A science museum wants a tabletop guide robot for a wooden counter: a boxy, legless figure with a turning waist and head, two lifting arms with claws, and a chest monitor. It should notice visitors, turn to them, speak recorded phrases, flash a red sign and show what its own camera sees. It works eight hours a day in a dusty, heated hall. Children come close and will pull at it. It carries nothing.

The museum supplies its standard video monitor: 220 mm wide, 300 deep, 190 high, 6.5 kg, 12 V, 40 W. The counter has four M6 studs on a 336 mm circle round a 50 mm cable hole. Its cabinet holds the power supply and a two-channel stop button.

| Need | Target or limit |
|---|---|
| Quantity | 1 a year |
| Top of head above counter | 800 mm at most |
| Width facing ahead, arms and hands in any position | 800 mm at most |
| Sweep of the arms about the turning axis | 750 mm radius at most |
| Mass, lifted by two people | 40 kg at most |
| Body turn | ±40° or more, 15°/s or more |
| Head turn | ±25° or more, 30°/s or more |
| Arm lift | 60° or more, 15°/s or more |
| Payload | none |
| Visitor leaning on a hand or an eye | 100 N downward, no damage |
| Force on a finger caught at an arm | 75 N at most, whether drive or visitor moves it |
| Supply | 24 V, 150 W |
| Stop | either button, on counter or robot, cuts all motors until the supply is switched off and on |
| Monitor change | from behind, with arms and head in place |
| Parts and outside work | 15,000 euros |

# The design

**What a visitor's hand does**

There is no payload, so the 100 N visitor sizes the structure. With the arms at rest, a fingertip stands 445 mm ahead of the turning axis and 302 mm to the side. A push there tilts the body with 100 N × 0.538 m = 54 N m. An eye's tail, whose top ends 318 mm behind the axis and 172 mm out, loads the neck with 100 N × 0.362 m = 36 N m.

Width leaves 400 mm a side. A thumb turned outward takes 76, so the arms can stand 302 mm out. At 280 the elbow would clear the side pod by only 3 mm; at 302 it clears it by 25, the gap for a finger in ISO 13854. The sweep limit bounds their length. With the shoulders 88 mm behind the turning axis, a fingertip may reach about 780 mm from the shoulder. I use about 650.

**Turning the body round its own cable**

A hollow shaft in two bearings could carry 54 N m, but it needs turned housings and a tall gap between its bearings, which costs height under the 800 mm limit. A bought ball slewing ring, 170 × 250 mm and 15 high, is rated for 150 N m of tilt, is sealed against dust and leaves the middle open. At ±45° a slack loop of cable takes the turn, so no slip ring is needed.

The ring stands on six aluminium pillars. Their spigots pass through the acetal ring gear and stand 0.2 mm proud of it, so the screws clamp only metal.

About 30 kg at a 0.2 m radius is 1.2 kg m², and 0.7 rad/s² asks 0.84 N m plus seal friction. A 3 N m planetary motor drives 16 teeth against 96, and its current is limited to 10 N m at the waist. A visitor can still swing the body by an arm, so the pinion is a slip clutch set to 2.4 N m, or 2.4 × 6 = 14 N m at the waist. After a slip the waist must find home again.

**A monitor that leaves by the back**

The monitor fills most of the chest. A load-bearing sheet box would need a large opening at the back and fixings at set heights. I use four slotted aluminium posts, 475 mm long, between a 4 mm floor and a 3 mm top plate. The slots take 28 fixings at any height, and no cover has to hold up the monitor, the shoulder drives or the head.

The chest leans back, so the monitor leans 18° with it. Its tray slides on two aluminium angles and drops behind two screw heads, which stop it from sliding out again.

**Lifting an arm without a strong motor**

An arm of about 2.4 kg with its centre some 0.18 m out needs 2.4 × 9.81 × 0.18 = 4.2 N m when level. A 3.5 N m worm motor on the shoulder axis would be overloaded. A belt from 25 to 60 teeth gives 3.5 × 2.4 = 8.4 N m and 25°/s, about 22 with the arm level. The worm holds the arm when power is cut.

A driven elbow would hang a second 0.41 kg motor 208 mm out, another 0.8 N m, and a greeting doesn't need it. The elbow is fixed at 60°.

The worm can't be driven backward, so a pulled arm would break something. The large pulley therefore runs between two linings under a spring of 53.5 N/mm × 11.5 mm = 615 N, set to slip at 8 N m. A sensor on the shaft reads the arm's own angle, so a slip loses nothing.

A peg under the forearm could stop an arm that is pushed down, but a visitor pulling with 100 N would squeeze a finger on it with (53.3 − 8) / 0.379 = 120 N, before the arm's own weight. So the stops lie inside the shoulder: two 8 mm steel pins in its root run in slots of the side cover, out of a finger's reach, and meet their ends about 4° below rest.

A visitor's 100 N at the fingertips, 533 mm ahead of the shoulder, puts 53.3 N m / 0.082 m = 650 N on each pin if both share it and the clutch gives no help. The slot's end in the 1.5 mm cover sees 650 / (8 × 1.5) = 54 MPa. The nylon round the pin, 22 mm deep, sees 650 / (8 × 22) + 650 × 13.75 / 645 = 18 MPa at the mouth of its hole. The cover's top and bottom rows of screws, 478 mm apart, take 112 N each.

**Hands that give way**

Visitors will twist the hands, so each wrist is a friction joint on a cork ring, free through ±90°. A 1 N m servo moves both fingers through meshing teeth. Its pinion slips at 0.32 N m, which is 0.32 × 49/17 / 0.084 m = 11 N at a fingertip.

**A neck with leads inside**

The camera's leads run up a hollow steel shaft, 20 mm outside and 12 inside. The eye load gives 36 N m / 684 mm³ = 53 MPa in it, and about 1.4 kN on each of two bearings whose middles are 26 mm apart. A stepper with a 20 to 80 tooth belt offers 0.42 × 4 = 1.7 N m at standstill. The head, 3.3 kg at about 0.18 m radius, has 0.11 kg m², and 2.3 rad/s² asks 0.25 N m.

**One robot, no tooling**

At one a year, moulds and dies would eat the budget. That decides the materials:

- Head shell, shoulders, elbows, wrist cups, wrist drums and hands are printed in PA12 powder, with their sockets and bosses grown in. The hollow ones need openings to let the powder out.
- Frame plates, side covers, back door and brackets are laser-cut aluminium, bent where needed. The front is one arc of 1250 mm radius, so it can be rolled.
- Arm tubes, posts and rails are sawn from stock.
- Bearing housings, shafts, stop pins and eye rings are turned. Both seats of each bearing housing are bored in one chucking.
- The side pods are milled from ABS slab, open on the hidden side.

Motors, servos, ring, bearings, belts, pulleys, sensors and camera are bought.

**Leads, heat and stopping**

One controller board takes the leads of motors, sensors and stop buttons on keyed plugs. Two looms climb the rear posts, so the monitor slides out between them. Claw leads run through the shoulder shafts and thick arm tubes, with a plug at each shoulder and wrist.

If all 150 W turned to heat, the fan's free flow of 64 m³/h would warm by about 7 K. I expect twice that behind the slots.

Both stop buttons act on two relays in series. The relays hold themselves, so they stay open until the supply is switched off and on. Fed from ahead of them, the fan would run on after a stop, so its supply branches off behind them. A diode between that branch and the drives keeps back the current of a waist turned by hand, 0.8 A at most; a brake resistor takes it, with 29 V / 22 Ω = 1.3 A.

**Putting it together, and taking it apart**

The base is bolted to the counter, and the floor, with waist drive and posts, goes on the ring. Electronics and rails follow, then the shoulder drives, whose belts and clutches are set on the bench. Next come the top plate, front and sides. Each arm slides on its shaft and takes two screws from behind, so it comes off without touching belt or clutch. Head, monitor and back door come last.

**Check against the brief**

- Height: met, 720 mm of 800.
- Width: met, 714 mm at rest and 756 with both thumbs turned outward, of 800.
- Sweep: met, about 650 mm of 750 with an arm level and its claw open.
- Mass: 28.4 kg was budgeted, but the pieces add up to nearer 32. Both are under 40; to be weighed.
- Body: ±45° at 20°/s. Head: ±30° at 40°/s. Arms: 70° at 22°/s or more. The ranges are met, against ±40°, ±25° and 60°; the speeds are to be tested.
- Payload: none, met.
- 100 N on a hand or eye: to be tested. The slots' ends in the side cover are the most highly stressed place worked above, and their load passes on to the cover's screws. The whole 53.3 N m runs through the printed shoulder and nearly all of it through the elbow, so the tubes' sockets have to be worked out, like the eyes' screws, and the arm tested pressed down on its stop pins. The wrist will rock: its 60 N washer holds 60 × 0.053 = 3.2 N m, while a push at the fingertips gives 100 × 0.165 = 16.5. The washer goes flat and the pivot's head then takes the load.
- Caught finger: missed at the claw. A visitor pressing one fingertip with 100 N squeezes a finger halfway along with (8.4 − 0.92) / (2 × 0.042) = 89 N, so the claw needs slimmer fingers and a stop that keeps them 25 mm apart. A raised elbow's gap to a turned eye has yet to be worked out. The other gaps are too wide to catch a finger, whoever moves the arm. The elbow passes the pod at 302 − 51 − 226 = 25 mm, the shoulder's bend passes the side cover at 31, and a hand pressed down to the stops stays 55 mm or more above the counter. The 25 mm leaves nothing for tolerances, so the arms must move out slightly. Something thicker than a finger can still be caught between elbow and pod, by the drive with an estimated 47 N and by a visitor with more. That gap is unguarded, so the exhibit needs a rail or screen where children can reach the arms, to which the museum has yet to agree.
- Supply: fused at 5 A, 120 W; draw to be measured.
- Stop: built in for every drive and for the cooling fan; to be tested at both buttons. The monitor stays on after a stop while the fan stands still, so the warmth that then gathers round it has to be tested too.
- Monitor change: met. Door off, leads unplugged, two screws out, tray out.
- Cost: not costed; to be quoted against 15,000 euros before release. Printed shells, stock sections, cut sheet and bought drives serve it.
- Quantity: one, with no tooling.
- Counter: met, four 6.6 mm holes on its 336 mm circle round a 50 mm hole.
- Eight hours a day in dust and heat: not shown. The air slots need a filter, and wear and warmth must be worked out.
- Noticing, speaking, flashing, showing: drawn in, but still to be programmed and tested.

design.py (build123d, millimetres) builds the pieces and their assembly, and ends with product, the parts list, where each made piece names the folder of its shop programs. Its other words: bodies: what moves as one, the first standing still; joins: how the copies of a body hold; joints: a tree, each at 0 in the pose drawn; stops: copies that meet at the end of a range; couples: gears, screws, belts and cables; springs: their two ends; cables: drawn only; order: each copy with the way it comes from, and how far; show: about six seconds of the product at work; stands: false if it is held, hung or bolted down; mounted: what a wall, door or bench holds; yearly: how many are made in a year; spec: the ratings, loads, sizes and flows of such a product; drives: what moves each axis; tools: tool points with their payload. Part 1 of 5:

FILE: design.py
"""Tabletop guide robot of a science museum: turning waist and head, two lifting arms with claws, chest monitor."""
import functools
import math

from build123d import *


LOW, HIGH = (Align.CENTER, Align.CENTER, Align.MIN), (Align.CENTER, Align.CENTER, Align.MAX)
SIDES = (1, -1)  # the robot's left (+x), then its right
CLEAR = {3: 3.4, 4: 4.5, 5: 5.5, 6: 6.6, 10: 11}  # clearance holes
PITCH = {3: 0.5, 4: 0.7, 5: 0.8, 6: 1, 8: 1.25, 10: 1.5}  # coarse threads
LEAD_IN, WASHER = 0.5, {4: (9, 4.3, 0.8), 5: (10, 5.3, 1)}  # ISO 7089: outside, bore, thickness
SPRING_WASHER_T = 0.5  # DIN 137, pressed flat
EDGE_BREAK = 0.3  # on the cut edges of covers and plates that a hand meets
CLINCH = {3: (4.2, 6.3, 1.5), 4: (5.4, 7.9, 2)}  # self-clinching nuts: hole, body, height
MODULE, PRESSURE = 1.5, 20  # all gears

# Base and waist
BASE_D, BASE_T, BASE_EDGE, BASE_HOLE = 370, 10, 3, 50
RECESS_D, RECESS = 320, 4  # the base bears on its rim only
BASE_WINDOW, BASE_WINDOW_R, BASE_WINDOW_ANGLES = 34, 63, (45, 135, 180, 225, 270, 315)  # they lighten it between the pillars, inside the skirt
COUNTER_PCD = 336  # the counter's four M6 studs
INLET_D, INLET_T, INLET_PCD, BASE_EARTH = 84, 3, 68, (60, 0)  # plate of the supply socket, and the base's earth point
PILLAR_D, PILLAR_H, PILLAR_SPIGOT, PILLAR_SPIGOT_L, PILLAR_PLAY, PILLAR_PCD, PILLARS = 16, 43, 14, 8, 0.2, 190, 6
POST_THREAD = 16  # depth of the M6 threads in pillars and posts
SKIRT_D, SKIRT_WALL, SKIRT_H = 212, 2.5, PILLAR_H - 0.5  # the pillars carry the load
RING_TEETH, RING_T, RING_TIP, RING_PLAY = 96, PILLAR_SPIGOT_L - PILLAR_PLAY, 70.9, 0.27  # internal gear, faced so that the pillars' spigots stand proud of it
PINION_TEETH, PINION_W, PINION_BORE, PINION_PLAY, PINION_CHAMFER = 16, 10, 12, 0.05, 1
# The pinion is a slip clutch: it rides on its hub between two linings, over a keyed plate and a disc spring
HUB_D, HUB_L, HUB_BORE, HUB_BORE_L, HUB_SCREW, SLEEVE_PLAY = 20, 12, 8, 16, 6, 0.05
HUB_SLEEVE_L, HUB_THREAD, HUB_THREAD_L, HUB_FLAT, JOURNAL_D, JOURNAL_L = 11.5, 10, 9, 4.2, 7.98, 6.5
PINION_LINING_T, PINION_PLATE_T, PINION_NUT_H = 1, 2, 5
PINION_SPRING_H, PINION_SPRING_FREE = 1.08, 1.35  # 540 N as fitted; set to slip at 2.4 N m, which is 14 N m at the waist
SLEW_OD, SLEW_MID, SLEW_ID, SLEW_H, SLEW_STEP, SLEW_PCD, SLEW_SINK = 250, 210, 170, 14, 1, 230, 7
DOWEL_D, DOWEL_L, DOWEL_DEEP = 5, 12, 8  # two in each race locate the ring gear and the floor plate
DOWEL_SLOT_L = 7  # of each pair, the second dowel only clocks the piece, in a slot that points at the first
RING_Z = BASE_T + PILLAR_H
SLEW_Z = RING_Z + PILLAR_SPIGOT_L
WAIST_MOTOR = (0, -MODULE * (RING_TEETH - PINION_TEETH) / 2)
WAIST_MOTOR_PCD, WAIST_MOTOR_HOLE = 28, 3.2
WAIST_RANGE, WAIST_LIMIT, WAIST_STOP = 45, 48, 61  # travel, where the limit sensors trip, stop pins (they meet the post at 55, and stay 25 off it in the travel)
STOP_R, STOP_D, STOP_H = 145, 14, 58  # the stop post behind the ring
TARGET_R = 60  # the waist's sensors pass over another such post, inside the skirt
STOP_PIN_D, STOP_PIN_H, STOP_PIN_THREAD, SLEEVE_D, SLEEVE_BORE, SLEEVE_L = 12, 22, 14, 16, 11.5, 18  # stop pins of waist and head, in rubber sleeves
SENSOR_HOLE = 8.4  # M8 x 1 barrel sensors, between two nuts
STEADY = (-163, -165)  # the same post hangs under the chest
# The shaft of each gear motor runs at its far end in a bush, whose plate stands on two posts
OUTBOARD_T, OUTBOARD_POSTS, OUTBOARD_SLOT, OUTBOARD_HOLE = 4, [(-28, -22), (-28, 22)], 3, 10
OUTBOARD_LIFT, WAIST_OUTBOARD_LIFT = 25, 35
OUTBOARD_HALF = [(9.5, 7), (-22, 30), (-37, 30)]

# Frame
FLOOR_Z, FLOOR_T = SLEW_Z + SLEW_H + SLEW_STEP, 4
DECK = FLOOR_Z + FLOOR_T
FRAME_X, FLOOR_FRONT, FLOOR_NOSE, NOSE_X, FLOOR_HOLE = 199, -228, -255, 168, 40
POST, POST_L, POST_X, POST_Y = 20, 475, 160, (-115, 215)
SLOT, SLOT_LIP, SLOT_W, SLOT_DEEP, POST_CORE = 6, 1.8, 11, 6.35, 4.2
SLOT_NUT_ENDS, SLOT_NUT_DEEP, SLOT_BALL_AT = (-4, 7.5), 5.1, 5  # a sprung ball keeps each nut at its height
POST_IN, POST_OUT, BACK = POST_X - POST / 2, POST_X + POST / 2, POST_Y[1] + POST / 2
TOP_Z, TOP_T, TOP_FRONT = DECK + POST_L, 3, -133
ROOF = TOP_Z + TOP_T
COVER_SCREW_X, FLOOR_SCREW_Y, ROOF_SCREW_Y = 185, (-190, 150), (-90, 60, 200)
NOTCH_DEEP, NOTCH_R, FLOOR_NOTCHES, ROOF_NOTCHES = 22, 10, [(-85, 120)], [(-70, 40), (80, 180)]  # they lighten both plates where the side covers' flanges close them
RACK_X, RACK_L, RACK_H, RACK_FOOT = -135, 196, 120, 28  # electronics plate
RACK_WINDOW, RACK_WINDOW_X = (70, 76), 45
RACK_SCREWS = [(RACK_X - 17, y) for y in (-70, 70)]
BOARD_L, BOARD_W, BOARD_T, BOARD_INSET, BOARD_LIFT, BOARD_Z = 190, 100, 1.6, 5, 10, 66
BOARD_HOLES = [(x * (BOARD_L / 2 - BOARD_INSET), y * (BOARD_W / 2 - BOARD_INSET)) for x in (-1, 1) for y in (-1, 1)] + [(0, -26), (0, 26)]
PLUG_ROW, PLUG_END = BOARD_W / 2 - 7, BOARD_L / 2 - 7
PLUGS = {  # where each plug's middle lies on the controller board
    "J1": (-74, 3 - PLUG_ROW), "J2": (-47.5, 1.5 - PLUG_ROW), "J5": (-23, -PLUG_ROW), "J13": (-5, -PLUG_ROW), "J12": (8, -PLUG_ROW), "J19": (24, -PLUG_ROW), "J20": (38, -PLUG_ROW), "J21": (52, -PLUG_ROW), "J4": (72, -PLUG_ROW),
    "J7": (-64, PLUG_ROW), "J6": (-51, PLUG_ROW), "J8": (-36, PLUG_ROW), "J9": (-20, PLUG_ROW), "J11": (-6, PLUG_ROW), "J10": (10, PLUG_ROW), "J14": (28, PLUG_ROW), "J15": (40, PLUG_ROW), "J3": (58, PLUG_ROW), "J22": (72, PLUG_ROW),
    "J16": (PLUG_END, 26), "J17": (PLUG_END, 14), "J18": (PLUG_END, 2), "J24": (PLUG_END, -24),
}
VH_PITCH, VH_PEG, VH_PEG_D = 3.96, (1.5, 3.4), 1.4  # JST VH, shrouded: a peg beside pin 1 stands in the board
BOARD_PEGS = [(PLUGS[name][0] - (VH_PEG[0] + VH_PITCH * (pins - 1)) / 2, PLUGS[name][1] + VH_PEG[1] / 2) for name, pins in (("J2", 4), ("J6", 2), ("J7", 2))]
CONVERTER_AT, CONVERTER_EARS = (145, -10), 88
EARTH_AT = (60, 190)
SUPPLY_D, SUPPLY_CLIP, LOOM_D, LOOM_CLIP_Z = 7, (-64, -10), 10, (240, 390)  # a loom runs up each rear post
CLIP_T, CLIP_LEGS, CLIP_W, CLIP_EAR = 1.2, 2.6, 10, 8  # P-clips; the screw stands CLIP_EAR from the cable
LANE_X, LANE_Y, LANE_D = 100, (140, 25, -90), 6  # clips under the top plate carry the sensors' leads over each shoulder drive
INNER_LANE_X, INNER_LANE_D = 50, 7  # and one more the leads of claw and neck
BRACKET_T = 2  # all brackets, bent at a radius of one thickness

# Blue front: one arc, upright just under its lower edge
FRONT_W, FRONT_T, FRONT_R, FRONT_Y, FRONT_CENTRE_Z, FRONT_TOP = 345, 1.5, 1250, -260, 70, 585
CHEEK_T, CHEEK_RIB, CHEEK_ARM, CHEEK_SCREW_Z = 2.5, 42, 30, (110, 330, 535)
CHEEK_BACK, CAP_Z = POST_Y[0] + POST / 2, 584.4
WINDOW_W, WINDOW_Z, FRAME_RIM, FRAME_PROUD, FRAME_WALL, FRAME_DEEP, FRAME_SILL = 244, (342, 523), 14, 4, 2, 33, 12
BELLY_Z, BELLY_T, BELLY_SCREW_X, BELLY_SCREW_Z = (197, 321), 3, 159, (213, 306)
TILE_ROWS, TILE_PITCH, TILE, TILE_T, DIAMOND_Z = (2, 4, 8, 10, 8, 4, 2), 16, 13, 2, 259
TILES = [((k - (n - 1) / 2) * TILE_PITCH, (row - (len(TILE_ROWS) - 1) / 2) * TILE_PITCH) for row, n in enumerate(TILE_ROWS) for k in range(n)]
GRID_EDGE, GRID_PLAY = 0.5, 0.3
LAMP_DEEP, LAMP_L, LAMP_W, LAMP_PLUG = 14, 170, 112, (-62, -32)  # light wells and their board
LAMP_HOLES = [(x * 70, y * 46) for x in (-1, 1) for y in (-1, 1)]
GRILLE_Z, GRILLE_N, GRILLE_PITCH, GRILLE_HOLE = 148, 14, 5, 3.2
SPEAKER_Y, SPEAKER_CUT, SPEAKER_PITCH, BAFFLE_W, BAFFLE_H, BAFFLE_FOOT = -245, 61, 53, 110, 106, 30
BAFFLE_SCREWS = [(x, SPEAKER_Y + 20) for x in (-45, 45)]
FITTING_X, FITTING_Z, FITTING, FITTING_HOLE = (-112, 0, 112), 550, (18, 16, 6), 12.3

# Grey side housings, shoulder pods and back door
SIDE_X, SIDE_T, SIDE_DEEP, FLANGE_GAP, FOOT_GAP = 203, 1.5, 30, 0.2, 6
SIDE_OUTLINE = [(-236, DECK), (BACK + SIDE_T, DECK), (BACK + SIDE_T, ROOF + SIDE_T), (-140, ROOF + SIDE_T), (-210, 313)]
POD_OUTLINE = [(-204, 116), (-40, 116), (-40, 530), (-108, 530), (-196, 222)]
POD_T, POD_WALL, POD_FACE, POD_BOSS, POD_CORNER = 23, 4, 3, 8, 7  # hollow
POD_SCREWS = [(-48, 124), (-48, 522), (-102, 522), (-187, 222), (-195, 124)]
POD_PILOT, POD_PILOT_DEEP = 3.2, 14
SIDE_WINDOW = [(-130, 150), (-60, 150), (-60, 490), (-95, 490), (-130, 370)]  # lightens the cover behind the pod
DOOR_SCREW_Z, FAN_Z, FAN_PITCH, FAN_FLANGE, STOP_BUTTON = (110, 320, 530), 490, 71.5, 4, (105, 490)
DOOR_PLUG_X, DOOR_PLUG_Z, DOOR_PLUG_D, DOOR_PLUG_L = STOP_BUTTON[0], 405, 10, 60  # the leads of stop button and fan part at M8 plugs (IEC 61076-2-104), clipped to the door

# Monitor: it leans back with the chest
MONITOR, MONITOR_FOOT, MONITOR_TILT = (220, 300, 190), (0, -215, 331), 18
MONITOR_SCREWS = [(x, y) for x in (-90, 90) for y in (70, 270)]
RAIL_W, RAIL_H, RAIL_T, RAIL_SCREW_Z, RAIL_END = 20, 25, 2, 10, 5.5  # the tray slides on two angles
RAIL_HOLE_IN, RAIL_STOP_AT, RAIL_LOCK_AT, RAIL_STOP_D = 11, 10, 30, 7  # a screw head at each end is the stop and the catch
TRAY_FRONT, TRAY_NOSE, TRAY_PLAY, TRAY_END_PLAY, TRAY_LIFT = 45, 128, 1, 1, 0.8  # its back is tipped up by TRAY_LIFT degrees to pass the catch
TRAY_WINDOWS = [(170, 150, 180), (362, 240, 116)]  # middle, width, length; the rear one is the handle
STRAP_Y, STRAP_W, STRAP_T, STRAP_FOOT, STRAP_SCREW_X = 170, 25, 1.5, 134, 124

# Neck
NECK_RING_D, NECK_RING_H, NECK_RING_WALL, NECK_RING_BORE, NECK_RING_PCD = 204, 44, 3, 176, 187
NECK_PLATE_D, NECK_PLATE_T, NECK_SKIRT, NECK_SKIRT_WALL, NECK_PLATE_Z = 224, 6, 8, 8, 605
BEARING_W, NECK_BEARING, SHOULDER_BEARING = 12, (20, 27, 42), (25, 32, 47)  # 6004 and 6005: bore, inner ring, outside
NECK_SPAN, NECK_HOUSING_D, NECK_FLANGE_D, NECK_PCD = 38, 52, 72, 64
HOUSING_LIP, HOUSING_FLANGE, LIP_STEP = 3, 6, 6  # both bearing housings
SHAFT_FLANGE_D, SHAFT_FLANGE_T, SHAFT_PCD = 60, 5, 45  # the neck shaft's flange
NECK_SHAFT_END, NECK_BORE, NECK_FLAT, NECK_FLAT_L = 527, 12, 9, 13
CIRCLIP_GROOVE, CIRCLIP_SLOT, CIRCLIP_AT = 19, 1.3, 3.4  # DIN 471, 20 x 1.2, from the shaft's end
NECK_TEETH, NECK_BELT_TEETH, NECK_BELT_Z, NECK_PULLEY_GAP = (80, 20), 116, 546.5, 5
NECK_TAKE_UP = (5, 1)  # the motor slides in so far to pass the belt over the flanges, and out to tighten it
STEPPER_PITCH, MOTOR_PILOT = 31, 22  # NEMA 17
STEPPER_WAY = 16  # for its lead and plug
HEAD_RANGE, HEAD_STOP_R, HEAD_STOP_ANGLE, HEAD_STOP_D, HEAD_STOP_H = 30, 70, 48, 16, 40  # the pin meets the stops at 35
HEAD_PIN_HOLE, HEAD_PIN_PLAY, HEAD_PIN_FOOT = 20, 0.2, NECK_PLATE_T + 1  # the pin's foot passes the neck plate and seats on the head's floor

# Head: half width, y, top of each section from the nose to the back; roof: half width, from y, to y, height
HEAD_Z = NECK_PLATE_Z + NECK_PLATE_T
HEAD_PLAN = [(43, -158, 694), (128, -84, 677), (128, 180, 677), (90, 218, 677)]
HEAD_ROOF, HEAD_WALL, HEAD_FLOOR_T = (60, -90, 180, 720), 2.5, 2.5
HEAD_COLUMN, HEAD_BOSS, EYE_PAD_H = (115, -83), 8, 44  # a column under each eye's front screw
HEAD_SCREWS = [(s * x, y) for s in SIDES for x, y in ((72, -121), HEAD_COLUMN, (119, 110), (89, 209))]
HEAD_INSERT_L = 6
HEAD_HOLE, HEAD_SLOT = 3.6, 1  # ISO 273 coarse; slotted at nose and back, as the nylon shell's length strays
LENS_Z, LENS_D, LENS_H, LENS_BORE, LENS_THREAD, LENS_SPIGOT, LENS_RELIEF = 654, 46, 9, 26, 32, 11, 2.5
CAMERA_BACK, CAMERA_BRACKET = -84, (40, 58, 44)  # bracket: width, height, foot
CAMERA_SOCKET, CAMERA_WAY = (13, 10), 16  # power and video plug in at its back, through the bracket
CAMERA_SCREWS, CAMERA_FOOT_SCREWS = (-12, 12), [(x, -120) for x in (-12, 12)]
EYE_X, EYE_Z, EYE_FRONT, EYE_JOINT = 172, 644, -217, -94
RIM_D, RIM_L, RIM_BORE, RIM_LIP, RIM_SPIGOT, EYE_DISC_D, EYE_DISC_T = 102, 8, 82, 3, 6, 87.6, 3
BARREL_D, BARREL_BORE, BARREL_RING_D, BARREL_RING_L, BARREL_SPIGOT = 100, 94, 104, 10, 34
TAIL_D, TAIL_WALL, TAIL_END, TAIL_SLANT, TAIL_CAP_T = 96, 2.5, 235, 60, 3
BULKHEAD_BORE, BULKHEAD_L, EYE_SCREW_Y, EYE_PAD_X = 74, 20, (-70, 110), 119
GLUE_GAP = 0.1

# Shoulder drives
SHOULDER_Y, SHOULDER_Z, SHOULDER_RANGE = 88, 478, 70
PLATE_T, PLATE_H, PLATE_SCREW, LOOM_WAY, LOOM_HOLE = 4, 126, 45, 77, 25
PLATE_WINDOW, PLATE_WINDOW_AT = (56, 80), -157
SHOULDER_SPAN, SHOULDER_HOUSING_D, SHOULDER_FLANGE_D, SHOULDER_PCD = 62, 58, 84, 71
SHAFT_END, SHAFT_BORE, SHAFT_FLAT, SHAFT_THREAD, SHAFT_COLLAR = 77, 16, 10.5, 19, 4  # the nut starts while the spring is still free
SPIGOT_D, SPIGOT_L, SPIGOT_FLAT, SPIGOT_PLAY, ARM_SCREW_AT = 31, 30, 13.5, 0.2, (8, 23)  # the arm slides on the shaft's end, and two screws draw it on a flat
ARM_HUB_D, ARM_RIB_T, ARM_SCREW_R, WELL_D = 50, 3, 23, 11  # its hub, and the screws' wells at the shoulder's back
KEY_W, KEY_L, KEY_DEEP, KEY_RISE = 4, 10, 2.5, 1.8  # DIN 6885: it clocks the encoder ring
SPACER_L, CLUTCH_SPACER_L, ENCODER_RING_L, SPOT_D, SPOT_DEEP = 12, 8, 14, 16, 1.5
CLUTCH_D, CLUTCH_T, LINING_T, PULLEY_BORE, PULLEY_BUSH_L = 64, 3, 2, 28, 12
# 54 N/mm, 615 N as fitted; set with a torque wrench to break away at 8 N m, under the worm's 8.4. A tenth of wear costs 0.07 N m
CLUTCH_SPRING = dict(wire=4.5, outer=36, active_coils=2.5, free_length=38.5, fitted_length=27)
KEY_ANGLE = SHOULDER_RANGE / 2  # the key, square to the ring's poles, faces the sensor at mid-travel
FLAT_ANGLE = KEY_ANGLE + 180  # the clutch's flat stays on the side that the belt doesn't load
ARM_STOP_R, ARM_STOP_D, ARM_STOP_L, ARM_STOP_DEEP, ARM_STOP_ARC = 41, 8, 30, 22, (-3, 75)  # two pins in the arm's root run in slots of the side cover
ARM_TEETH, ARM_BELT_TEETH, STUB_L = (60, 25), 80, 18
WORM_HOLES = [(x, y) for x in (-35, 13) for y in (-15, 15)]
BELT_TAKE_UP = (10, 1.5)  # the motor slides in so far to pass the belt over the flanges, and out to tighten it
SPIGOT_X = POST_IN + SHOULDER_SPAN + SHAFT_COLLAR + SPIGOT_L  # the shaft's outer end
ENCODER_X = POST_IN + SHOULDER_SPAN / 2
CLUTCH_X = POST_IN - CLUTCH_SPACER_L  # outer face of the clutch
HTD = dict(pitch=5, land=0.572, back=1.17, groove=3.2, deep=2.16, width=9, flange=1.5, rim=3.5)
GT2 = dict(pitch=2, land=0.254, back=0.38, groove=1.2, deep=0.75, width=10, flange=1, rim=1.8)
ARM_PULLEY_W = HTD["width"] + 1 + 2 * HTD["flange"]
ARM_BELT_X = CLUTCH_X - CLUTCH_T - LINING_T - ARM_PULLEY_W / 2

# Arms: lengths along the limb, each bend from the length before
ARM_X, ARM_LEAN, ARM_ROOT_X, LIMB_D, LIMB_WALL = 302, 8, 205, 102, 2.5  # the elbow clears the pod by 25, for a finger
SHOULDER_MITRE, SHOULDER_CUFF, LIMB_EDGE, ELBOW_EDGE = 47, 78, 2, 5
UPPER_ARM, ELBOW_TOP, ELBOW_BEND, ELBOW_L, FOREARM, WRIST_BEND = 208, 36, 60, 150, 325, 16
TUBES, TUBE_WALL = {"thick": (50, (13, 14)), "thin": (28, (-24, -20))}, 1  # diameter; outward, backward
SOCKET_DEEP, SOCKET_WALL, SOCKET_PLAY, CROSS_PIN_AT, CROSS_PIN_L = 20, 6.5, 0.3, 9, 60
UPPER_TUBE_L = UPPER_ARM - ELBOW_TOP - SHOULDER_CUFF + 2 * SOCKET_DEEP
FORE_TUBE_L = FOREARM - ELBOW_L + 2 * SOCKET_DEEP
CLAW_PLUG_D, CLAW_PLUG_L = 7, 26  # the claw's lead parts at shoulder and wrist

# Wrists and hands: z runs forward from the hand's disc, y is up
WRIST_D, WRIST_L, CUP_L, CUP_ROUND, WRIST_RANGE = 110, 90, 38, 18, 90
DISC_T, DRUM_L, DRUM_WALL, DRUM_FLOOR, HAND_SCREW = 4, 47, 3, 7, 30
FRICTION_RING, WRIST_STOP_R, TRACK_W, TRACK_DEEP, COLUMN_D = (106, 86, 1), 30, 9, 4.5, 10
DRUM_SCREW_Z, DRUM_SCREW_SINK = -27, 0.2  # the screw in the drum's side
DRUM_PAD_X, DRUM_PAD = -50, (12, 30)  # it holds the clip of the claw's plug on a pad
WAVE_D, WAVE_BORE, WAVE_T, WAVE_H, WAVE_FREE = 35, 25.3, 0.4, 1.2, 2.09  # 60 N as fitted: the wrist slips at 1.1 N m
WRIST_WASHER_T, SHIM_T = 1, 0.5  # the shim is chosen to leave WAVE_H
PIVOT_D, PIVOT_L, PIVOT_M, PIVOT_THREAD, PIVOT_BORE, PIVOT_HEX, PIVOT_HEAD = 25, 10.7, 12, 10, 8, 32, 5  # its bore passes the claw's plug
PIVOT_PLAY, PIVOT_RELIEF, PIVOT_INSERT, PIVOT_BOSS, CUP_WAY = 0.3, (10.6, 2), (15, 10), 30, 19  # the lead's way goes on through the socket's ledge
PIVOT_HOLE = PIVOT_INSERT[0] - 0.5  # the nylon melts into the insert's knurl
CUP_WAY_WALL = 4  # it backs the lead's way, and ties the pivot's boss to both sockets
PALM_W, PALM_SLOT, PALM_SLOT_H, PALM_EDGE, FINGER_EDGE = 24, 12.6, 58, 1.5, 3.5
PALM_OUTLINE = [(0, 54), (12, 54), (25, 44), (54, 76), (70, 56), (46, 32), (46, -31), (62, -34), (62, -44), (48, -48), (12, -54), (0, -54)]
FINGER_Z, FINGER_ROOT, FINGER_TIP, FINGER_H, FINGER_W, FINGER_GAP = 30, 49, 114, 22, 22, 6
TANG_T, TANG_H, FINGER_PIN_L, FINGER_STOP_Z, CLAW_PINION_W, KNOCK_OUT = 12, 20.5, 22, 42, 6, 2.5
SECTOR_TEETH, TAIL_TEETH, CLAW_PLAY, CLAW_RANGE = 17, 49, 0.15, (-2, 9)
FINGER_Y = MODULE * SECTOR_TEETH / 2
SERVO_X, SERVO_Z, SERVO_SPLINE_TOP = 14.9, FINGER_Z - MODULE * (SECTOR_TEETH + TAIL_TEETH) / 2, 15.4
# The claw's pinion is a slip clutch: it rides on a hub like the waist's, between the hub's flange and a keyed plate
CLAW_HUB_Z, CLAW_HUB_L, CLAW_HUB_FLANGE, CLAW_HUB_THREAD, HORN_SEAT, HORN_WELL, HORN_HOLE = 12, 30, 2, 11, 6, 6, 3.2
CLAW_SPRING = dict(wire=1.8, outer=14, active_coils=3, free_length=17, fitted_length=12)  # 98 N as fitted; set to slip at 0.32 N m, which is 11 N on a fingertip
SERVO_HOLES = [(x, y) for x in (-34.85, 14.65) for y in (-5, 5)]
SPLINE_D, SPLINE_ROOT, SPLINE_TEETH, SPLINE_PLAY = 5.9, 5.3, 25, 0.04  # the 25-tooth spline of a standard servo


# ---------------------------------------------------------------- places
def polar(radius, degrees):
    return radius * math.cos(math.radians(degrees)), radius * math.sin(math.radians(degrees))


def circle_of(diameter, count, start=0):
    return [polar(diameter / 2, start + 360 * k / count) for k in range(count)]


def under(x, y, z):
    """A place whose z points down."""
    return Location((x, y, z), (180, 0, 0))


def across(way, x, y, z, turn=0):
    """A place whose z points along way * X; its x is turned from +Y toward +Z."""
    return Plane((x, y, z), x_dir=(0, *polar(1, turn)), z_dir=(way, 0, 0)).location


def lengthwise(way, x, y, z):
    """A place whose z points along way * Y."""
    return Plane((x, y, z), x_dir=(1, 0, 0), z_dir=(0, way, 0)).location


def arc_of(z):
    """Length along the blue front from its upright point to a height."""
    return FRONT_R * math.asin((z - FRONT_CENTRE_Z) / FRONT_R)


def front_point(arc, depth=0):
    y, z = polar(FRONT_R - depth, math.degrees(arc / FRONT_R))
    return FRONT_Y + FRONT_R - y, FRONT_CENTRE_Z + z


def on_front(x, arc, depth=0):
    """A place on the blue front whose z points out of it."""
    return Location((x, *front_point(arc, depth)), (90 - math.degrees(arc / FRONT_R), 0, 0))


def belt_centres(form, teeth, belt_teeth):
    """Distance between two pulleys for a belt of that many teeth."""
    big, small = (n * form["pitch"] / (2 * math.pi) for n in teeth)
    centres = belt_teeth * form["pitch"] / 4
    for _ in range(20):
        slant = math.asin((big - small) / centres)
        centres = (belt_teeth * form["pitch"] - big * (math.pi + 2 * slant) - small * (math.pi - 2 * slant)) / (2 * math.cos(slant))
    return centres


def upper_arm(side):
    return Location((side * ARM_X, SHOULDER_Y, SHOULDER_Z), (-ARM_LEAN, 0, 0))


def forearm(side):
    return upper_arm(side) * Pos(0, 0, -UPPER_ARM) * Rot(-ELBOW_BEND, 0, 0)


TO_WRIST = Pos(0, 0, -FOREARM) * Rot(-WRIST_BEND, 0, 0) * Pos(0, 0, -WRIST_L) * Rot(180, 0, 0)


def wrist(side):
    return forearm(side) * TO_WRIST


def spot(place, x=0, y=0, z=0):
    return [round(v, 3) for v in (place * Pos(x, y, z)).position]


def heading(place, x=0, y=0, z=1):
    return [round(v, 6) for v in (place * Pos(x, y, z)).position - place.position]


def on_shoulder(side, x, way=1, turn=0, y=0, z=0):
    """A place beside the shoulder's axis, whose z points outward (way 1) or inward (way -1)."""
    return across(side * way, side * x, SHOULDER_Y + y, SHOULDER_Z + z, turn)


ARM_CENTRES = round(belt_centres(HTD, ARM_TEETH, ARM_BELT_TEETH), 2)
NECK_CENTRES = round(belt_centres(GT2, NECK_TEETH, NECK_BELT_TEETH), 2)
ON_MONITOR = Location(MONITOR_FOOT, (-MONITOR_TILT, 0, 0))
ON_DIAMOND = on_front(0, arc_of(DIAMOND_Z))
ON_SERVO = Plane((SERVO_X, FINGER_Y, SERVO_Z), x_dir=(0, 1, 0), z_dir=(-1, 0, 0)).location
BASE_SCREWS = [*circle_of(PILLAR_PCD, PILLARS), (0, STOP_R), (0, TARGET_R)]
BASE_WINDOWS = [polar(BASE_WINDOW_R, angle) for angle in BASE_WINDOW_ANGLES]
INNER_DOWELS, OUTER_DOWELS = circle_of(PILLAR_PCD, 2, 90), circle_of(SLEW_PCD, 2)
POSTS = [(s * POST_X, y) for s in SIDES for y in POST_Y]
# along the monitor: the rails' screws, the rails' ends, and the tray between their stops
RAIL_SCREW_Y = [(y - MONITOR_FOOT[1] - polar(RAIL_SCREW_Z, MONITOR_TILT)[1]) / polar(1, MONITOR_TILT)[0] for y in POST_Y]
RAIL_L, RAIL_Y = round(RAIL_SCREW_Y[1] - RAIL_SCREW_Y[0] + 2 * RAIL_END), sum(RAIL_SCREW_Y) / 2
RAIL_STOP_Y, RAIL_LOCK_Y = [RAIL_Y + s * (RAIL_L / 2 - RAIL_STOP_AT) for s in (-1, 1)], RAIL_Y + RAIL_L / 2 - RAIL_LOCK_AT
RAIL_HOLE_X, TRAY_Y = POST_IN - RAIL_HOLE_IN, (RAIL_STOP_Y[0] + RAIL_STOP_D / 2 + TRAY_END_PLAY, RAIL_STOP_Y[1] - RAIL_STOP_D / 2)
RAIL_SCREWS = [spot(ON_MONITOR, 0, y, RAIL_SCREW_Z)[1:] for y in RAIL_SCREW_Y]
PLATE_SCREWS = [(y, SHOULDER_Z + z) for y in POST_Y for z in (-PLATE_SCREW, PLATE_SCREW)]
LIMIT_ANGLE = WAIST_LIMIT + math.degrees(math.asin(STOP_D / 2 / TARGET_R))  # a sensor trips at the post's edge
WAIST_SENSORS = [polar(TARGET_R, 90 + a) for a in (-LIMIT_ANGLE, 0, LIMIT_ANGLE)]
WAIST_STOPS = [polar(STOP_R, 90 + s * WAIST_STOP) for s in SIDES]
WAIST_MOTOR_SCREWS = [(WAIST_MOTOR[0] + x, WAIST_MOTOR[1] + y) for x, y in circle_of(WAIST_MOTOR_PCD, 4, 45)]
CONVERTER_SCREWS = [(CONVERTER_AT[0], CONVERTER_AT[1] + s * CONVERTER_EARS / 2) for s in SIDES]
STEPPER_SCREWS = [(x * STEPPER_PITCH / 2, NECK_CENTRES + y * STEPPER_PITCH / 2) for x in SIDES for y in SIDES]
HEAD_STOPS = [polar(HEAD_STOP_R, -90 + s * HEAD_STOP_ANGLE) for s in SIDES]
STEPPER_LEAD_HOLE = (42, NECK_CENTRES - 10)
ARM_STOPS = [(s * ARM_STOP_R, 0) for s in SIDES]
# on the plate of the waist motor and of each shoulder motor: z runs along the shaft, x away from the posts
OUTBOARDS = [Plane((*WAIST_MOTOR, FLOOR_Z), x_dir=(0, -1, 0), z_dir=(0, 0, -1)).location, *[on_shoulder(s, POST_IN - PLATE_T, -1, y=-ARM_CENTRES) for s in SIDES]]
OUTBOARD_PLATES = [frame * Pos(0, 0, lift) for frame, lift in zip(OUTBOARDS, (WAIST_OUTBOARD_LIFT, OUTBOARD_LIFT, OUTBOARD_LIFT))]
SUPPLY_CLIP_SCREW = (SUPPLY_CLIP[0] + SUPPLY_D / 2 + CLIP_EAR, SUPPLY_CLIP[1])
LANE_SCREWS = [(s * (x + d / 2 + CLIP_EAR), y) for x, d, row in ((LANE_X, LANE_D, LANE_Y), (INNER_LANE_X, INNER_LANE_D, LANE_Y[:1])) for s in SIDES for y in row]
DOOR_CLIP_SCREWS = [(s * (DOOR_PLUG_X - DOOR_PLUG_D / 2 - CLIP_EAR), DOOR_PLUG_Z) for s in SIDES]
FLOOR_COVER_SCREWS, ROOF_COVER_SCREWS = ([(s * COVER_SCREW_X, y) for s in SIDES for y in row] for row in (FLOOR_SCREW_Y, ROOF_SCREW_Y))
WORM_SCREWS = [(-ARM_CENTRES + y, x) for x, y in WORM_HOLES]
FAN_SCREWS = [(x * FAN_PITCH / 2, FAN_Z + z * FAN_PITCH / 2) for x in SIDES for z in SIDES]
SPEAKER_SCREWS = [(x * SPEAKER_PITCH / 2, z * SPEAKER_PITCH / 2) for x in SIDES for z in SIDES]
FINGER_PINS = [(FINGER_Y, FINGER_Z), (-FINGER_Y, FINGER_Z), (0, FINGER_STOP_Z)]  # both pivots, and the stop between the tangs
BELLY_SCREWS = [(s * BELLY_SCREW_X, arc_of(z)) for s in SIDES for z in BELLY_SCREW_Z]
HAND_SCREWS = [(x * HAND_SCREW, y * HAND_SCREW) for x in SIDES for y in SIDES]
GRILLE = [((i - (GRILLE_N - 1) / 2) * GRILLE_PITCH, arc_of(GRILLE_Z) + (k - (GRILLE_N - 1) / 2) * GRILLE_PITCH) for k in range(GRILLE_N) for i in range(GRILLE_N)]


# ---------------------------------------------------------------- features, cut at the builder's present locations
def bore(d, depth):
    Cylinder(d / 2, depth, align=HIGH, mode=Mode.SUBTRACT)


def drilled(d, depth):
    """A blind hole that ends in the drill's point."""
    point = d / 2 * math.tan(math.radians(31))
    bore(d, depth)
    with Locations((0, 0, -depth)):
        Cone(0, d / 2, point, align=HIGH, mode=Mode.SUBTRACT)


def tapped(d, depth):
    """A blind thread: drilled four pitches deeper than it is tapped."""
    drilled(d - PITCH[d], depth + 4 * PITCH[d])
    bore(d, depth)


def countersunk(d, depth):
    """Clearance hole and seat for an ISO 10642 head."""
    bore(CLEAR[d], depth)
    Cone(0, 1.12 * d, 1.12 * d, align=HIGH, mode=Mode.SUBTRACT)


def holes(d, points):
    with Locations(*points):
        Circle(d / 2, mode=Mode.SUBTRACT)


def dowel_seats(points):
    """A hole for the first of two opposite dowels, and a radial slot for the second."""
    first, (x, y) = points
    holes(DOWEL_D, [first])
    with Locations((x, y)):
        SlotOverall(DOWEL_SLOT_L, DOWEL_D, rotation=math.degrees(math.atan2(y, x)), mode=Mode.SUBTRACT)


def take_up_slots(width, points, travel, toward):
    """Slots in which a motor slides so far toward its large pulley, and so far away from it."""
    with Locations(*points), Locations(polar((travel[0] - travel[1]) / 2, toward)):
        SlotCenterToCenter(sum(travel), width, rotation=toward, mode=Mode.SUBTRACT)


def keyed_hole(d, flat):
    """A hole with a flat toward +x."""
    with BuildSketch() as hole:
        Circle(d / 2)
        with Locations((flat + d / 2, 0)):
            Rectangle(d, d, mode=Mode.SUBTRACT)
    return hole.sketch


def turned(*profile):
    """Revolves a half section of (radius, z) about z."""
    with BuildSketch(Plane.XZ) as section:
        Polygon(*profile, align=None)
    revolve(section.sketch, Axis.Z)


def make_ring(outside, inside, length):
    with BuildPart() as ring:
        with BuildSketch():
            Circle(outside / 2)
            Circle(inside / 2, mode=Mode.SUBTRACT)
        extrude(amount=length)
    return ring.part


def bent_section(plane, thickness, *corners):
    """Section of a strip through the corners of its middle line, bent at right angles with a radius of one thickness."""
    points = [Vector(*p) for p in corners]
    normals = [(b - a).normalized().rotate(Axis.Z, 90) * thickness / 2 for a, b in zip(points, points[1:])]
    shifts = [normals[0], *(a + b for a, b in zip(normals, normals[1:])), normals[-1]]
    with BuildSketch(plane) as section:
        Polygon(*[tuple(p + n)[:2] for p, n in zip(points, shifts)], *[tuple(p - n)[:2] for p, n in zip(points[::-1], shifts[::-1])], align=None)
        for k in range(1, len(points) - 1):
            inward = shifts[k] if normals[k - 1].cross(normals[k]).Z > 0 else -shifts[k]
            fillet(section.vertices().sort_by_distance(points[k] + inward)[0], thickness)
            fillet(section.vertices().sort_by_distance(points[k] - inward)[0], 2 * thickness)
    return section.sketch


def front_strip(width, arcs, depths, x=0, mode=Mode.ADD):
    """A block that follows the blue front, between two lengths along it and two depths behind it."""
    (low, high), (near, far) = arcs, depths
    with BuildSketch(Plane.YZ.offset(x - width / 2)) as section:
        with BuildLine():
            for depth in depths:
                ThreePointArc(*[front_point(arc, depth) for arc in (low, (low + high) / 2, high)])
            for arc in arcs:
                Line(front_point(arc, near), front_point(arc, far))
        make_face()
    extrude(section.sketch, amount=width, dir=(1, 0, 0), mode=mode)


def diamond(edge):
    """The diamond of tiles as three crossed rectangles and its middle row: (width, height) each."""
    return [(n * TILE_PITCH + 2 * edge, (len(TILE_ROWS) - 2 * row) * TILE_PITCH + 2 * edge) for row, n in enumerate(TILE_ROWS[:len(TILE_ROWS) // 2 + 1])]


def flank(teeth, radius, thinner):
    """Half the angle of an involute tooth at a radius, in degrees."""
    pitch_r, angle = MODULE * teeth / 2, math.radians(PRESSURE)
    local = math.acos(min(1, pitch_r * math.cos(angle) / radius))
    return math.degrees(math.pi / (2 * teeth) - thinner / (2 * pitch_r) + math.tan(angle) - angle - math.tan(local) + local)


def gear_outline(teeth, play, turn=0):
    """A spur gear with a tooth toward turn."""
    pitch_r = MODULE * teeth / 2
    root, tip = pitch_r - 1.25 * MODULE, pitch_r + MODULE
    foot = max(root + 0.3 * MODULE, pitch_r * math.cos(math.radians(PRESSURE)))
    with BuildSketch() as gear:
        with BuildLine():
            for middle in (turn + 360 * k / teeth for k in range(teeth)):
                for side in SIDES:
                    ThreePointArc(*[polar(r, middle + side * flank(teeth, r, play)) for r in (foot, (foot + tip) / 2, tip)])
                    Line(*[polar(r, middle + side * flank(teeth, foot, play)) for r in (root, foot)])
                ThreePointArc(*[polar(tip, middle + k * flank(teeth, tip, play)) for k in (-1, 0, 1)])
                gap = flank(teeth, foot, play)
                ThreePointArc(*[polar(root, middle + a) for a in (gap, 180 / teeth, 360 / teeth - gap)])
        make_face()
    return gear.sketch


# ---------------------------------------------------------------- base and waist
def make_base_plate():
    with BuildPart() as base:
        Cylinder(BASE_D / 2, BASE_T, align=LOW)
        chamfer(base.edges().group_by(Axis.Z)[-1], BASE_EDGE)
        with Locations((0, 0, BASE_T)):
            bore(BASE_HOLE, BASE_T)  # the supply lead comes up through the counter
            with Locations(*BASE_WINDOWS):
                bore(BASE_WINDOW, BASE_T)
            with Locations(*circle_of(COUNTER_PCD, 4)):
                bore(CLEAR[6], BASE_T)
            with Locations(*circle_of(INLET_PCD, 3, 90), BASE_EARTH):
                bore(4, BASE_T)
        Cylinder(RECESS_D / 2, RECESS, align=LOW, mode=Mode.SUBTRACT)
        with Locations(*[under(x, y, RECESS) for x, y in BASE_SCREWS]):
            countersunk(6, BASE_T)
    return base.part


def make_inlet_plate():
    with BuildPart() as plate:
        with BuildSketch():
            Circle(INLET_D / 2)
            holes(20.2, [(0, 0)])  # GX20 socket
            holes(CLEAR[4], circle_of(INLET_PCD, 3, 90))
        extrude(amount=INLET_T)
    return plate.part


def make_pillar():
    """Its spigot passes through the ring gear, so that the bolt clamps metal."""
    r, spigot, top = PILLAR_D / 2, PILLAR_SPIGOT / 2, PILLAR_H + PILLAR_SPIGOT_L
    with BuildPart() as pillar:
        turned((2.5, 0), (r - LEAD_IN, 0), (r, LEAD_IN), (r, PILLAR_H), (spigot, PILLAR_H), (spigot, top - LEAD_IN), (spigot - LEAD_IN, top), (2.5, top))
        with Locations((0, 0, top), under(0, 0, 0)):
            bore(6, POST_THREAD)
    return pillar.part


def make_stud(d, height, thread):
    """A round bar that stands on an M6 screw."""
    with BuildPart() as stud:
        Cylinder(d / 2, height, align=LOW)
        chamfer(stud.edges().filter_by(GeomType.CIRCLE), LEAD_IN)
        with Locations(under(0, 0, 0)):
            tapped(6, thread)
    return stud.part


def make_stop_post():
    return make_stud(STOP_D, STOP_H, POST_THREAD)


def make_stop_pin():
    return make_stud(STOP_PIN_D, STOP_PIN_H, STOP_PIN_THREAD)


def make_head_pin():
    """The head's stop pin. Its wide foot lies on z = 0, so that the screw clamps only metal."""
    r, foot, end = STOP_PIN_D / 2, (HEAD_PIN_HOLE - HEAD_PIN_PLAY) / 2, NECK_PLATE_T + STOP_PIN_H
    with BuildPart() as pin:
        turned((0, 0), (foot - LEAD_IN, 0), (foot, LEAD_IN), (foot, HEAD_PIN_FOOT), (r, HEAD_PIN_FOOT), (r, end - LEAD_IN), (r - LEAD_IN, end), (0, end))
        with Locations(under(0, 0, 0)):
            tapped(6, POST_THREAD)
    return pin.part


def make_head_stop():
    return make_stud(HEAD_STOP_D, HEAD_STOP_H, POST_THREAD)


def make_waist_skirt():
    return make_ring(SKIRT_D, SKIRT_D - 2 * SKIRT_WALL, SKIRT_H)


def ring_gap_outline():
    """One gap of the internal gear, about +x, with a round root."""
    reach = MODULE * (RING_TEETH / 2 + 1)
    tip, root = (polar(r, flank(RING_TEETH, r, -RING_PLAY)) for r in (RING_TIP, reach))
    slope = math.acos(MODULE * RING_TEETH / 2 * math.cos(math.radians(PRESSURE)) / reach) - math.atan2(root[1], root[0])
    with BuildSketch() as gap:
        with BuildLine():
            RadiusArc(root, (root[0], -root[1]), root[1] / math.cos(slope))
            for s in SIDES:
                TangentArc((root[0], s * root[1]), (tip[0], s * tip[1]), tangent=(-math.cos(slope), s * math.sin(slope)))
            Polyline(tip, (tip[0] - 1, 0), (tip[0], -tip[1]))
        make_face()
    return gap.sketch


def make_ring_gear():
    gap = ring_gap_outline()
    with BuildPart() as gear:
        with BuildSketch():
            Circle(SKIRT_D / 2)
            Circle(RING_TIP, mode=Mode.SUBTRACT)
            with PolarLocations(0, RING_TEETH):
                add(gap, mode=Mode.SUBTRACT)
            holes(PILLAR_SPIGOT + PILLAR_PLAY, circle_of(PILLAR_PCD, PILLARS))
            dowel_seats(INNER_DOWELS)
        extrude(amount=RING_T)
    return gear.part


def pinion_blank():
    """Its teeth are chamfered at both ends, to find the ring's gaps."""
    tip, r = MODULE * (PINION_TEETH / 2 + 1), PINION_BORE / 2
    return [(r, 0), (tip - PINION_CHAMFER, 0), (tip, PINION_CHAMFER), (tip, PINION_W - PINION_CHAMFER), (tip - PINION_CHAMFER, PINION_W), (r, PINION_W)]


def make_waist_pinion():
    with BuildPart() as pinion:
        turned(*pinion_blank())
        extrude(gear_outline(PINION_TEETH, PINION_PLAY), amount=PINION_W, dir=(0, 0, 1), mode=Mode.INTERSECT)
    return pinion.part


HUB_NECK = HUB_SLEEVE_L + HUB_THREAD_L  # where the journal begins


def hub_profile():
    """z = 0 is the face that the upper lining bears on; the journal runs in the outboard bush."""
    r, sleeve, screw, journal, end = HUB_D / 2, (PINION_BORE - SLEEVE_PLAY) / 2, HUB_THREAD / 2, JOURNAL_D / 2, -HUB_NECK - JOURNAL_L
    return [(0, end), (journal - LEAD_IN, end), (journal, end + LEAD_IN), (journal, -HUB_NECK), (screw - LEAD_IN, -HUB_NECK), (screw, LEAD_IN - HUB_NECK), (screw, -HUB_SLEEVE_L),
            (sleeve - LEAD_IN, -HUB_SLEEVE_L), (sleeve, LEAD_IN - HUB_SLEEVE_L), (sleeve, 0), (r, 0), (r, HUB_L - LEAD_IN), (r - LEAD_IN, HUB_L), (0, HUB_L)]


def make_pinion_hub():
    with BuildPart() as hub:
        turned(*hub_profile())
        with Locations((0, 0, HUB_L)):
            drilled(HUB_BORE - 0.2, HUB_BORE_L + 1)
            bore(HUB_BORE, HUB_BORE_L)
        with Locations(across(1, HUB_D / 2, 0, HUB_SCREW)):
            bore(4, HUB_D / 2)  # set screw on the shaft's flat
        with Locations((HUB_FLAT + HUB_THREAD / 2, 0, -HUB_SLEEVE_L)):
            Box(HUB_THREAD, HUB_THREAD, HUB_THREAD_L, align=HIGH, mode=Mode.SUBTRACT)  # flat that drives the plate
    return hub.part


def make_pinion_lining():
    return make_ring(HUB_D, PINION_BORE + 0.2, PINION_LINING_T)


def make_pinion_plate():
    with BuildPart() as plate:
        with BuildSketch():
            Circle(HUB_D / 2)
            add(keyed_hole(HUB_THREAD + 0.2, HUB_FLAT + 0.1), mode=Mode.SUBTRACT)
        extrude(amount=PINION_PLATE_T)
    return plate.part


def make_outboard_plate():
    """Its screws are tightened last, so that the shaft centres it."""
    with BuildPart() as plate:
        with BuildSketch() as outline:
            Polygon(*OUTBOARD_HALF, *[(x, -y) for x, y in OUTBOARD_HALF[::-1]], align=None)
            fillet(outline.vertices(), 4)
            holes(OUTBOARD_HOLE, [(0, 0)])
            with Locations(*OUTBOARD_POSTS):
                SlotCenterToCenter(OUTBOARD_SLOT, CLEAR[5], mode=Mode.SUBTRACT)
        extrude(amount=OUTBOARD_T)
    return plate.part


# ---------------------------------------------------------------- frame
FLOOR_THREADS = [*RACK_SCREWS, *BAFFLE_SCREWS, *CONVERTER_SCREWS, EARTH_AT, SUPPLY_CLIP_SCREW]
RING_SCREWS = circle_of(NECK_RING_PCD, 4, 45)


def notches(spans):
    for front, back in spans:
        with Locations(*[(s * FRAME_X, (front + back) / 2) for s in SIDES]):
            RectangleRounded(2 * NOTCH_DEEP, back - front, NOTCH_R, mode=Mode.SUBTRACT)


def make_floor_plate():
    half = [(NOSE_X, FLOOR_NOSE), (NOSE_X, FLOOR_FRONT), (FRAME_X, FLOOR_FRONT), (FRAME_X, BACK + SIDE_T)]
    with BuildPart() as plate:
        with BuildSketch() as outline:
            Polygon(*half, *[(-x, y) for x, y in half[::-1]], align=None)
            fillet(outline.vertices(), 3)
            notches(FLOOR_NOTCHES)
            holes(FLOOR_HOLE, [(0, 0)])  # cable way
            holes(MOTOR_PILOT, [WAIST_MOTOR])
            dowel_seats(OUTER_DOWELS)
            holes(CLEAR[6], [*circle_of(SLEW_PCD, PILLARS, 30), STEADY, *WAIST_STOPS])
            holes(WAIST_MOTOR_HOLE, WAIST_MOTOR_SCREWS)
            holes(CLEAR[5], [*POSTS, *[tuple(spot(OUTBOARDS[0], x, y)[:2]) for x, y in OUTBOARD_POSTS]])
            holes(CLEAR[4], FLOOR_COVER_SCREWS)
            holes(SENSOR_HOLE, WAIST_SENSORS)
            holes(4, FLOOR_THREADS)
            with Locations((0, -175)), GridLocations(16, 0, 17, 1):
                SlotOverall(64, 8, rotation=90, mode=Mode.SUBTRACT)  # air inlets, too narrow for a finger
        extrude(amount=FLOOR_T)
    return plate.part

def post_section():
    """20 x 20 profile with four slots of 6."""
    face, lip, floor = POST / 2, POST / 2 - SLOT_LIP, POST / 2 - SLOT_DEEP
    slot = [(face, SLOT / 2), (lip, SLOT / 2), (lip, SLOT_W / 2), (SLOT_W / 2 + 1.1, SLOT_W / 2), (floor, floor - 1.1)]
    side = [(face - 1, -face), (face, 1 - face), *[(x, -y) for x, y in slot], *slot[::-1]]
    return [(round(x * c - y * s, 3), round(x * s + y * c, 3)) for c, s in circle_of(2, 4) for x, y in side]


def make_post():
    with BuildPart() as post:
        with BuildSketch():
            Polygon(*post_section(), align=None)
            Circle(POST_CORE / 2, mode=Mode.SUBTRACT)
        extrude(amount=POST_L)
        with Locations((0, 0, POST_L), under(0, 0, 0)):
            bore(5, POST_THREAD)
    return post.part


def make_top_plate():
    with BuildPart() as plate:
        with BuildSketch() as outline:
            with Locations((0, (TOP_FRONT + BACK) / 2)):
                RectangleRounded(2 * FRAME_X, BACK - TOP_FRONT, 3)
            with Locations(*[(s * (POST_OUT + CHEEK_T / 2), TOP_FRONT) for s in SIDES]):
                SlotCenterToCenter(2 * (CHEEK_BACK - TOP_FRONT), CHEEK_T + 1, rotation=90, mode=Mode.SUBTRACT)  # the cheeks pass
            notches(ROOF_NOTCHES)
            holes(NECK_BEARING[2] - LIP_STEP, [(0, 0)])
            holes(STEPPER_WAY, [STEPPER_LEAD_HOLE])
            holes(CLEAR[5], POSTS)
            holes(CLEAR[6], HEAD_STOPS)
            holes(CLEAR[4], circle_of(NECK_PCD, 4, 45))
            holes(SENSOR_HOLE, [(0, -HEAD_STOP_R)])
            holes(CLINCH[4][0], ROOF_COVER_SCREWS)
            holes(3, RING_SCREWS)
            holes(4, LANE_SCREWS)
            take_up_slots(MOTOR_PILOT + 0.4, [(0, NECK_CENTRES)], NECK_TAKE_UP, -90)
            take_up_slots(CLEAR[3], STEPPER_SCREWS, NECK_TAKE_UP, -90)
        extrude(amount=TOP_T)
    return plate.part


def make_shoulder_plate():
    """About the shoulder's axis; x runs to the robot's back."""
    front, back = POST_Y[0] - POST / 2 - SHOULDER_Y, BACK - 1 - SHOULDER_Y
    with BuildPart() as plate:
        with BuildSketch():
            with Locations(((front + back) / 2, 0)):
                RectangleRounded(back - front, PLATE_H, 5)
            holes(SHOULDER_BEARING[2] - LIP_STEP, [(0, 0)])
            holes(CLEAR[5], [*circle_of(SHOULDER_PCD, 4), *[(x - ARM_CENTRES, y) for x, y in OUTBOARD_POSTS]])
            holes(CLEAR[4], [(y - SHOULDER_Y, z - SHOULDER_Z) for y, z in PLATE_SCREWS])
            take_up_slots(14, [(-ARM_CENTRES, 0)], BELT_TAKE_UP, 0)
            take_up_slots(CLEAR[4], WORM_SCREWS, BELT_TAKE_UP, 0)
            with Locations((PLATE_WINDOW_AT, 0)):
                RectangleRounded(*PLATE_WINDOW, 10, mode=Mode.SUBTRACT)
            holes(LOOM_HOLE, [(LOOM_WAY, 0)])
        extrude(amount=PLATE_T)
    return plate.part


def angle_bracket(width, height, foot):
    """An upright sheet that faces -y at y = 0, with a foot toward +y."""
    half = BRACKET_T / 2
    extrude(bent_section(Plane.YZ, BRACKET_T, (half, height), (half, half), (foot, half)), amount=width / 2, both=True)


def make_electronics_plate():
    with BuildPart() as plate:
        angle_bracket(RACK_L, RACK_H, RACK_FOOT)
        with Locations(*[(y, RACK_X - x, BRACKET_T) for x, y in RACK_SCREWS]):
            bore(CLEAR[4], BRACKET_T)
        with Locations(*[lengthwise(-1, x, 0, BOARD_Z + z) for x, z in BOARD_HOLES]):
            bore(CLEAR[3], BRACKET_T)
        with BuildSketch(Plane.XZ):  # air reaches the board's back
            with Locations(*[(s * RACK_WINDOW_X, BOARD_Z) for s in SIDES]):
                RectangleRounded(*RACK_WINDOW, 8)
        extrude(amount=-BRACKET_T, mode=Mode.SUBTRACT)
    return plate.part


def make_speaker_bracket():
    with BuildPart() as bracket:
        angle_bracket(BAFFLE_W, BAFFLE_H, BAFFLE_FOOT)
        with Locations(*[(x, y - SPEAKER_Y, BRACKET_T) for x, y in BAFFLE_SCREWS]):
            bore(CLEAR[4], BRACKET_T)
        with Locations(lengthwise(-1, 0, 0, GRILLE_Z - DECK)):
            bore(SPEAKER_CUT, BRACKET_T)
            with Locations(*SPEAKER_SCREWS):
                bore(CLINCH[3][0], BRACKET_T)
    return bracket.part


def make_camera_bracket():
    with BuildPart() as bracket:
        angle_bracket(*CAMERA_BRACKET)
        with Locations(*[(x, CAMERA_BACK + BRACKET_T - y, BRACKET_T) for x, y in CAMERA_FOOT_SCREWS]):
            bore(CLINCH[3][0], BRACKET_T)
        with Locations(lengthwise(-1, 0, 0, LENS_Z - HEAD_Z - HEAD_FLOOR_T)):
            bore(CAMERA_WAY, BRACKET_T)
            with Locations(*[(x, 0) for x in CAMERA_SCREWS]):
                bore(CLEAR[3], BRACKET_T)
    return bracket.part


RAIL_HOLES = [lengthwise(1, RAIL_HOLE_IN, RAIL_T, s * (RAIL_L / 2 - end)) for s in SIDES for end in (RAIL_STOP_AT, RAIL_LOCK_AT)]
RAIL_FIXINGS = [across(1, RAIL_T, RAIL_T + BRACKET_T + RAIL_SCREW_Z, y - RAIL_Y) for y in RAIL_SCREW_Y]


def make_monitor_rail():
    """An angle along z, the same at both ends, so that it suits either side; the tray lies on its leg along x."""
    with BuildPart() as rail:
        with BuildSketch():
            Polygon((0, 0), (RAIL_W, 0), (RAIL_W, RAIL_T), (RAIL_T, RAIL_T), (RAIL_T, RAIL_H), (0, RAIL_H), align=None)
        extrude(amount=RAIL_L / 2, both=True)
        with Locations(*RAIL_FIXINGS):
            bore(CLEAR[4], RAIL_T)
        with Locations(*RAIL_HOLES):
            bore(CLINCH[4][0], RAIL_T)
    return rail.part


def make_monitor_tray():
    """Its nose passes between the rails; its shoulders meet their stops."""
    side, (shoulder, back) = POST_IN - RAIL_T - TRAY_PLAY, TRAY_Y
    half = [(TRAY_NOSE, TRAY_FRONT), (TRAY_NOSE, shoulder), (side, shoulder), (side, back)]
    with BuildPart() as tray:
        with BuildSketch() as outline:
            Polygon(*half, *[(-x, y) for x, y in half[::-1]], align=None)
            fillet(outline.vertices(), 3)
            holes(CLEAR[4], [*MONITOR_SCREWS, *[(s * RAIL_HOLE_X, RAIL_LOCK_Y) for s in SIDES]])
            holes(CLINCH[4][0], [(s * STRAP_SCREW_X, STRAP_Y) for s in SIDES])
            for y, width, length in TRAY_WINDOWS:  # air and cables pass
                with Locations((0, y)):
                    RectangleRounded(width, length, 15, mode=Mode.SUBTRACT)
        extrude(amount=BRACKET_T)
    return tray.part


def make_monitor_strap():
    half = [(STRAP_FOOT, STRAP_T / 2), (MONITOR[0] / 2 + STRAP_T, STRAP_T / 2), (MONITOR[0] / 2 + STRAP_T, MONITOR[2] + STRAP_T / 2)]
    with BuildPart() as strap:
        extrude(bent_section(Plane.XZ, STRAP_T, *half, *[(-x, z) for x, z in half[::-1]]), amount=STRAP_W / 2, both=True)
        with Locations(*[(s * STRAP_SCREW_X, 0, STRAP_T) for s in SIDES]):
            bore(CLEAR[4], STRAP_T)
    return strap.part


def make_controller_board():
    with BuildPart() as board:
        with BuildSketch():
            Rectangle(BOARD_L, BOARD_W)
            holes(3.2, BOARD_HOLES)
            holes(VH_PEG_D, BOARD_PEGS)
        extrude(amount=BOARD_T)
    return board.part


# ---------------------------------------------------------------- covers
def make_front_panel():
    middle, low, high = arc_of(DIAMOND_Z), *map(arc_of, WINDOW_Z)
    edge, through = FRAME_WALL + GRID_PLAY, (-1, FRONT_T + 1)
    with BuildPart() as panel:
        front_strip(FRONT_W, (arc_of(DECK), arc_of(FRONT_TOP)), (0, FRONT_T))
        front_strip(WINDOW_W + 2 * edge, (low - edge, high + edge), through, mode=Mode.SUBTRACT)
        for width, height in diamond(GRID_EDGE + GRID_PLAY):
            front_strip(width, (middle - height / 2, middle + height / 2), through, mode=Mode.SUBTRACT)
        with Locations(*[on_front(x, arc_of(FITTING_Z), -1) for x in FITTING_X]):
            bore(FITTING_HOLE, FRONT_T + 2)
        with Locations(*[on_front(x, arc, -1) for x, arc in BELLY_SCREWS]):
            bore(CLEAR[5], FRONT_T + 2)
        with Locations(*[on_front(x, arc, -1) for x, arc in GRILLE]):
            bore(GRILLE_HOLE, FRONT_T + 2)
    return panel.part


def make_cheek():
    """A rib behind each edge of the blue front, with three arms to the front post; x is the robot's y, y its z."""
    centre = (FRONT_Y + FRONT_R, FRONT_CENTRE_Z)
    with BuildPart() as cheek:
        with BuildSketch():
            Polygon((FRONT_Y, DECK), (CHEEK_BACK, DECK), (CHEEK_BACK, CAP_Z), (FRONT_Y, CAP_Z), align=None)
            with Locations(centre):
                Circle(FRONT_R - FRONT_T, mode=Mode.INTERSECT)
            for low, high in zip(CHEEK_SCREW_Z, CHEEK_SCREW_Z[1:]):
                with BuildSketch(mode=Mode.SUBTRACT):
                    with Locations((CHEEK_BACK, (low + high) / 2)):
                        Rectangle(-FRONT_Y * 2, high - low - CHEEK_ARM)
                    with Locations(centre):
                        Circle(FRONT_R - CHEEK_RIB, mode=Mode.INTERSECT)
            holes(CLEAR[4], [(POST_Y[0], z) for z in CHEEK_SCREW_Z])
        extrude(amount=CHEEK_T)
    return cheek.part


def make_front_cap():
    front, top, back = front_point(arc_of(FRONT_TOP), FRONT_T)[0], CAP_Z - FRONT_T / 2, CHEEK_BACK - FRONT_T / 2
    with BuildPart() as cap:
        extrude(bent_section(Plane.YZ, FRONT_T, (front, top), (back, top), (back, ROOF + 3)), amount=POST_OUT, both=True)
    return cap.part
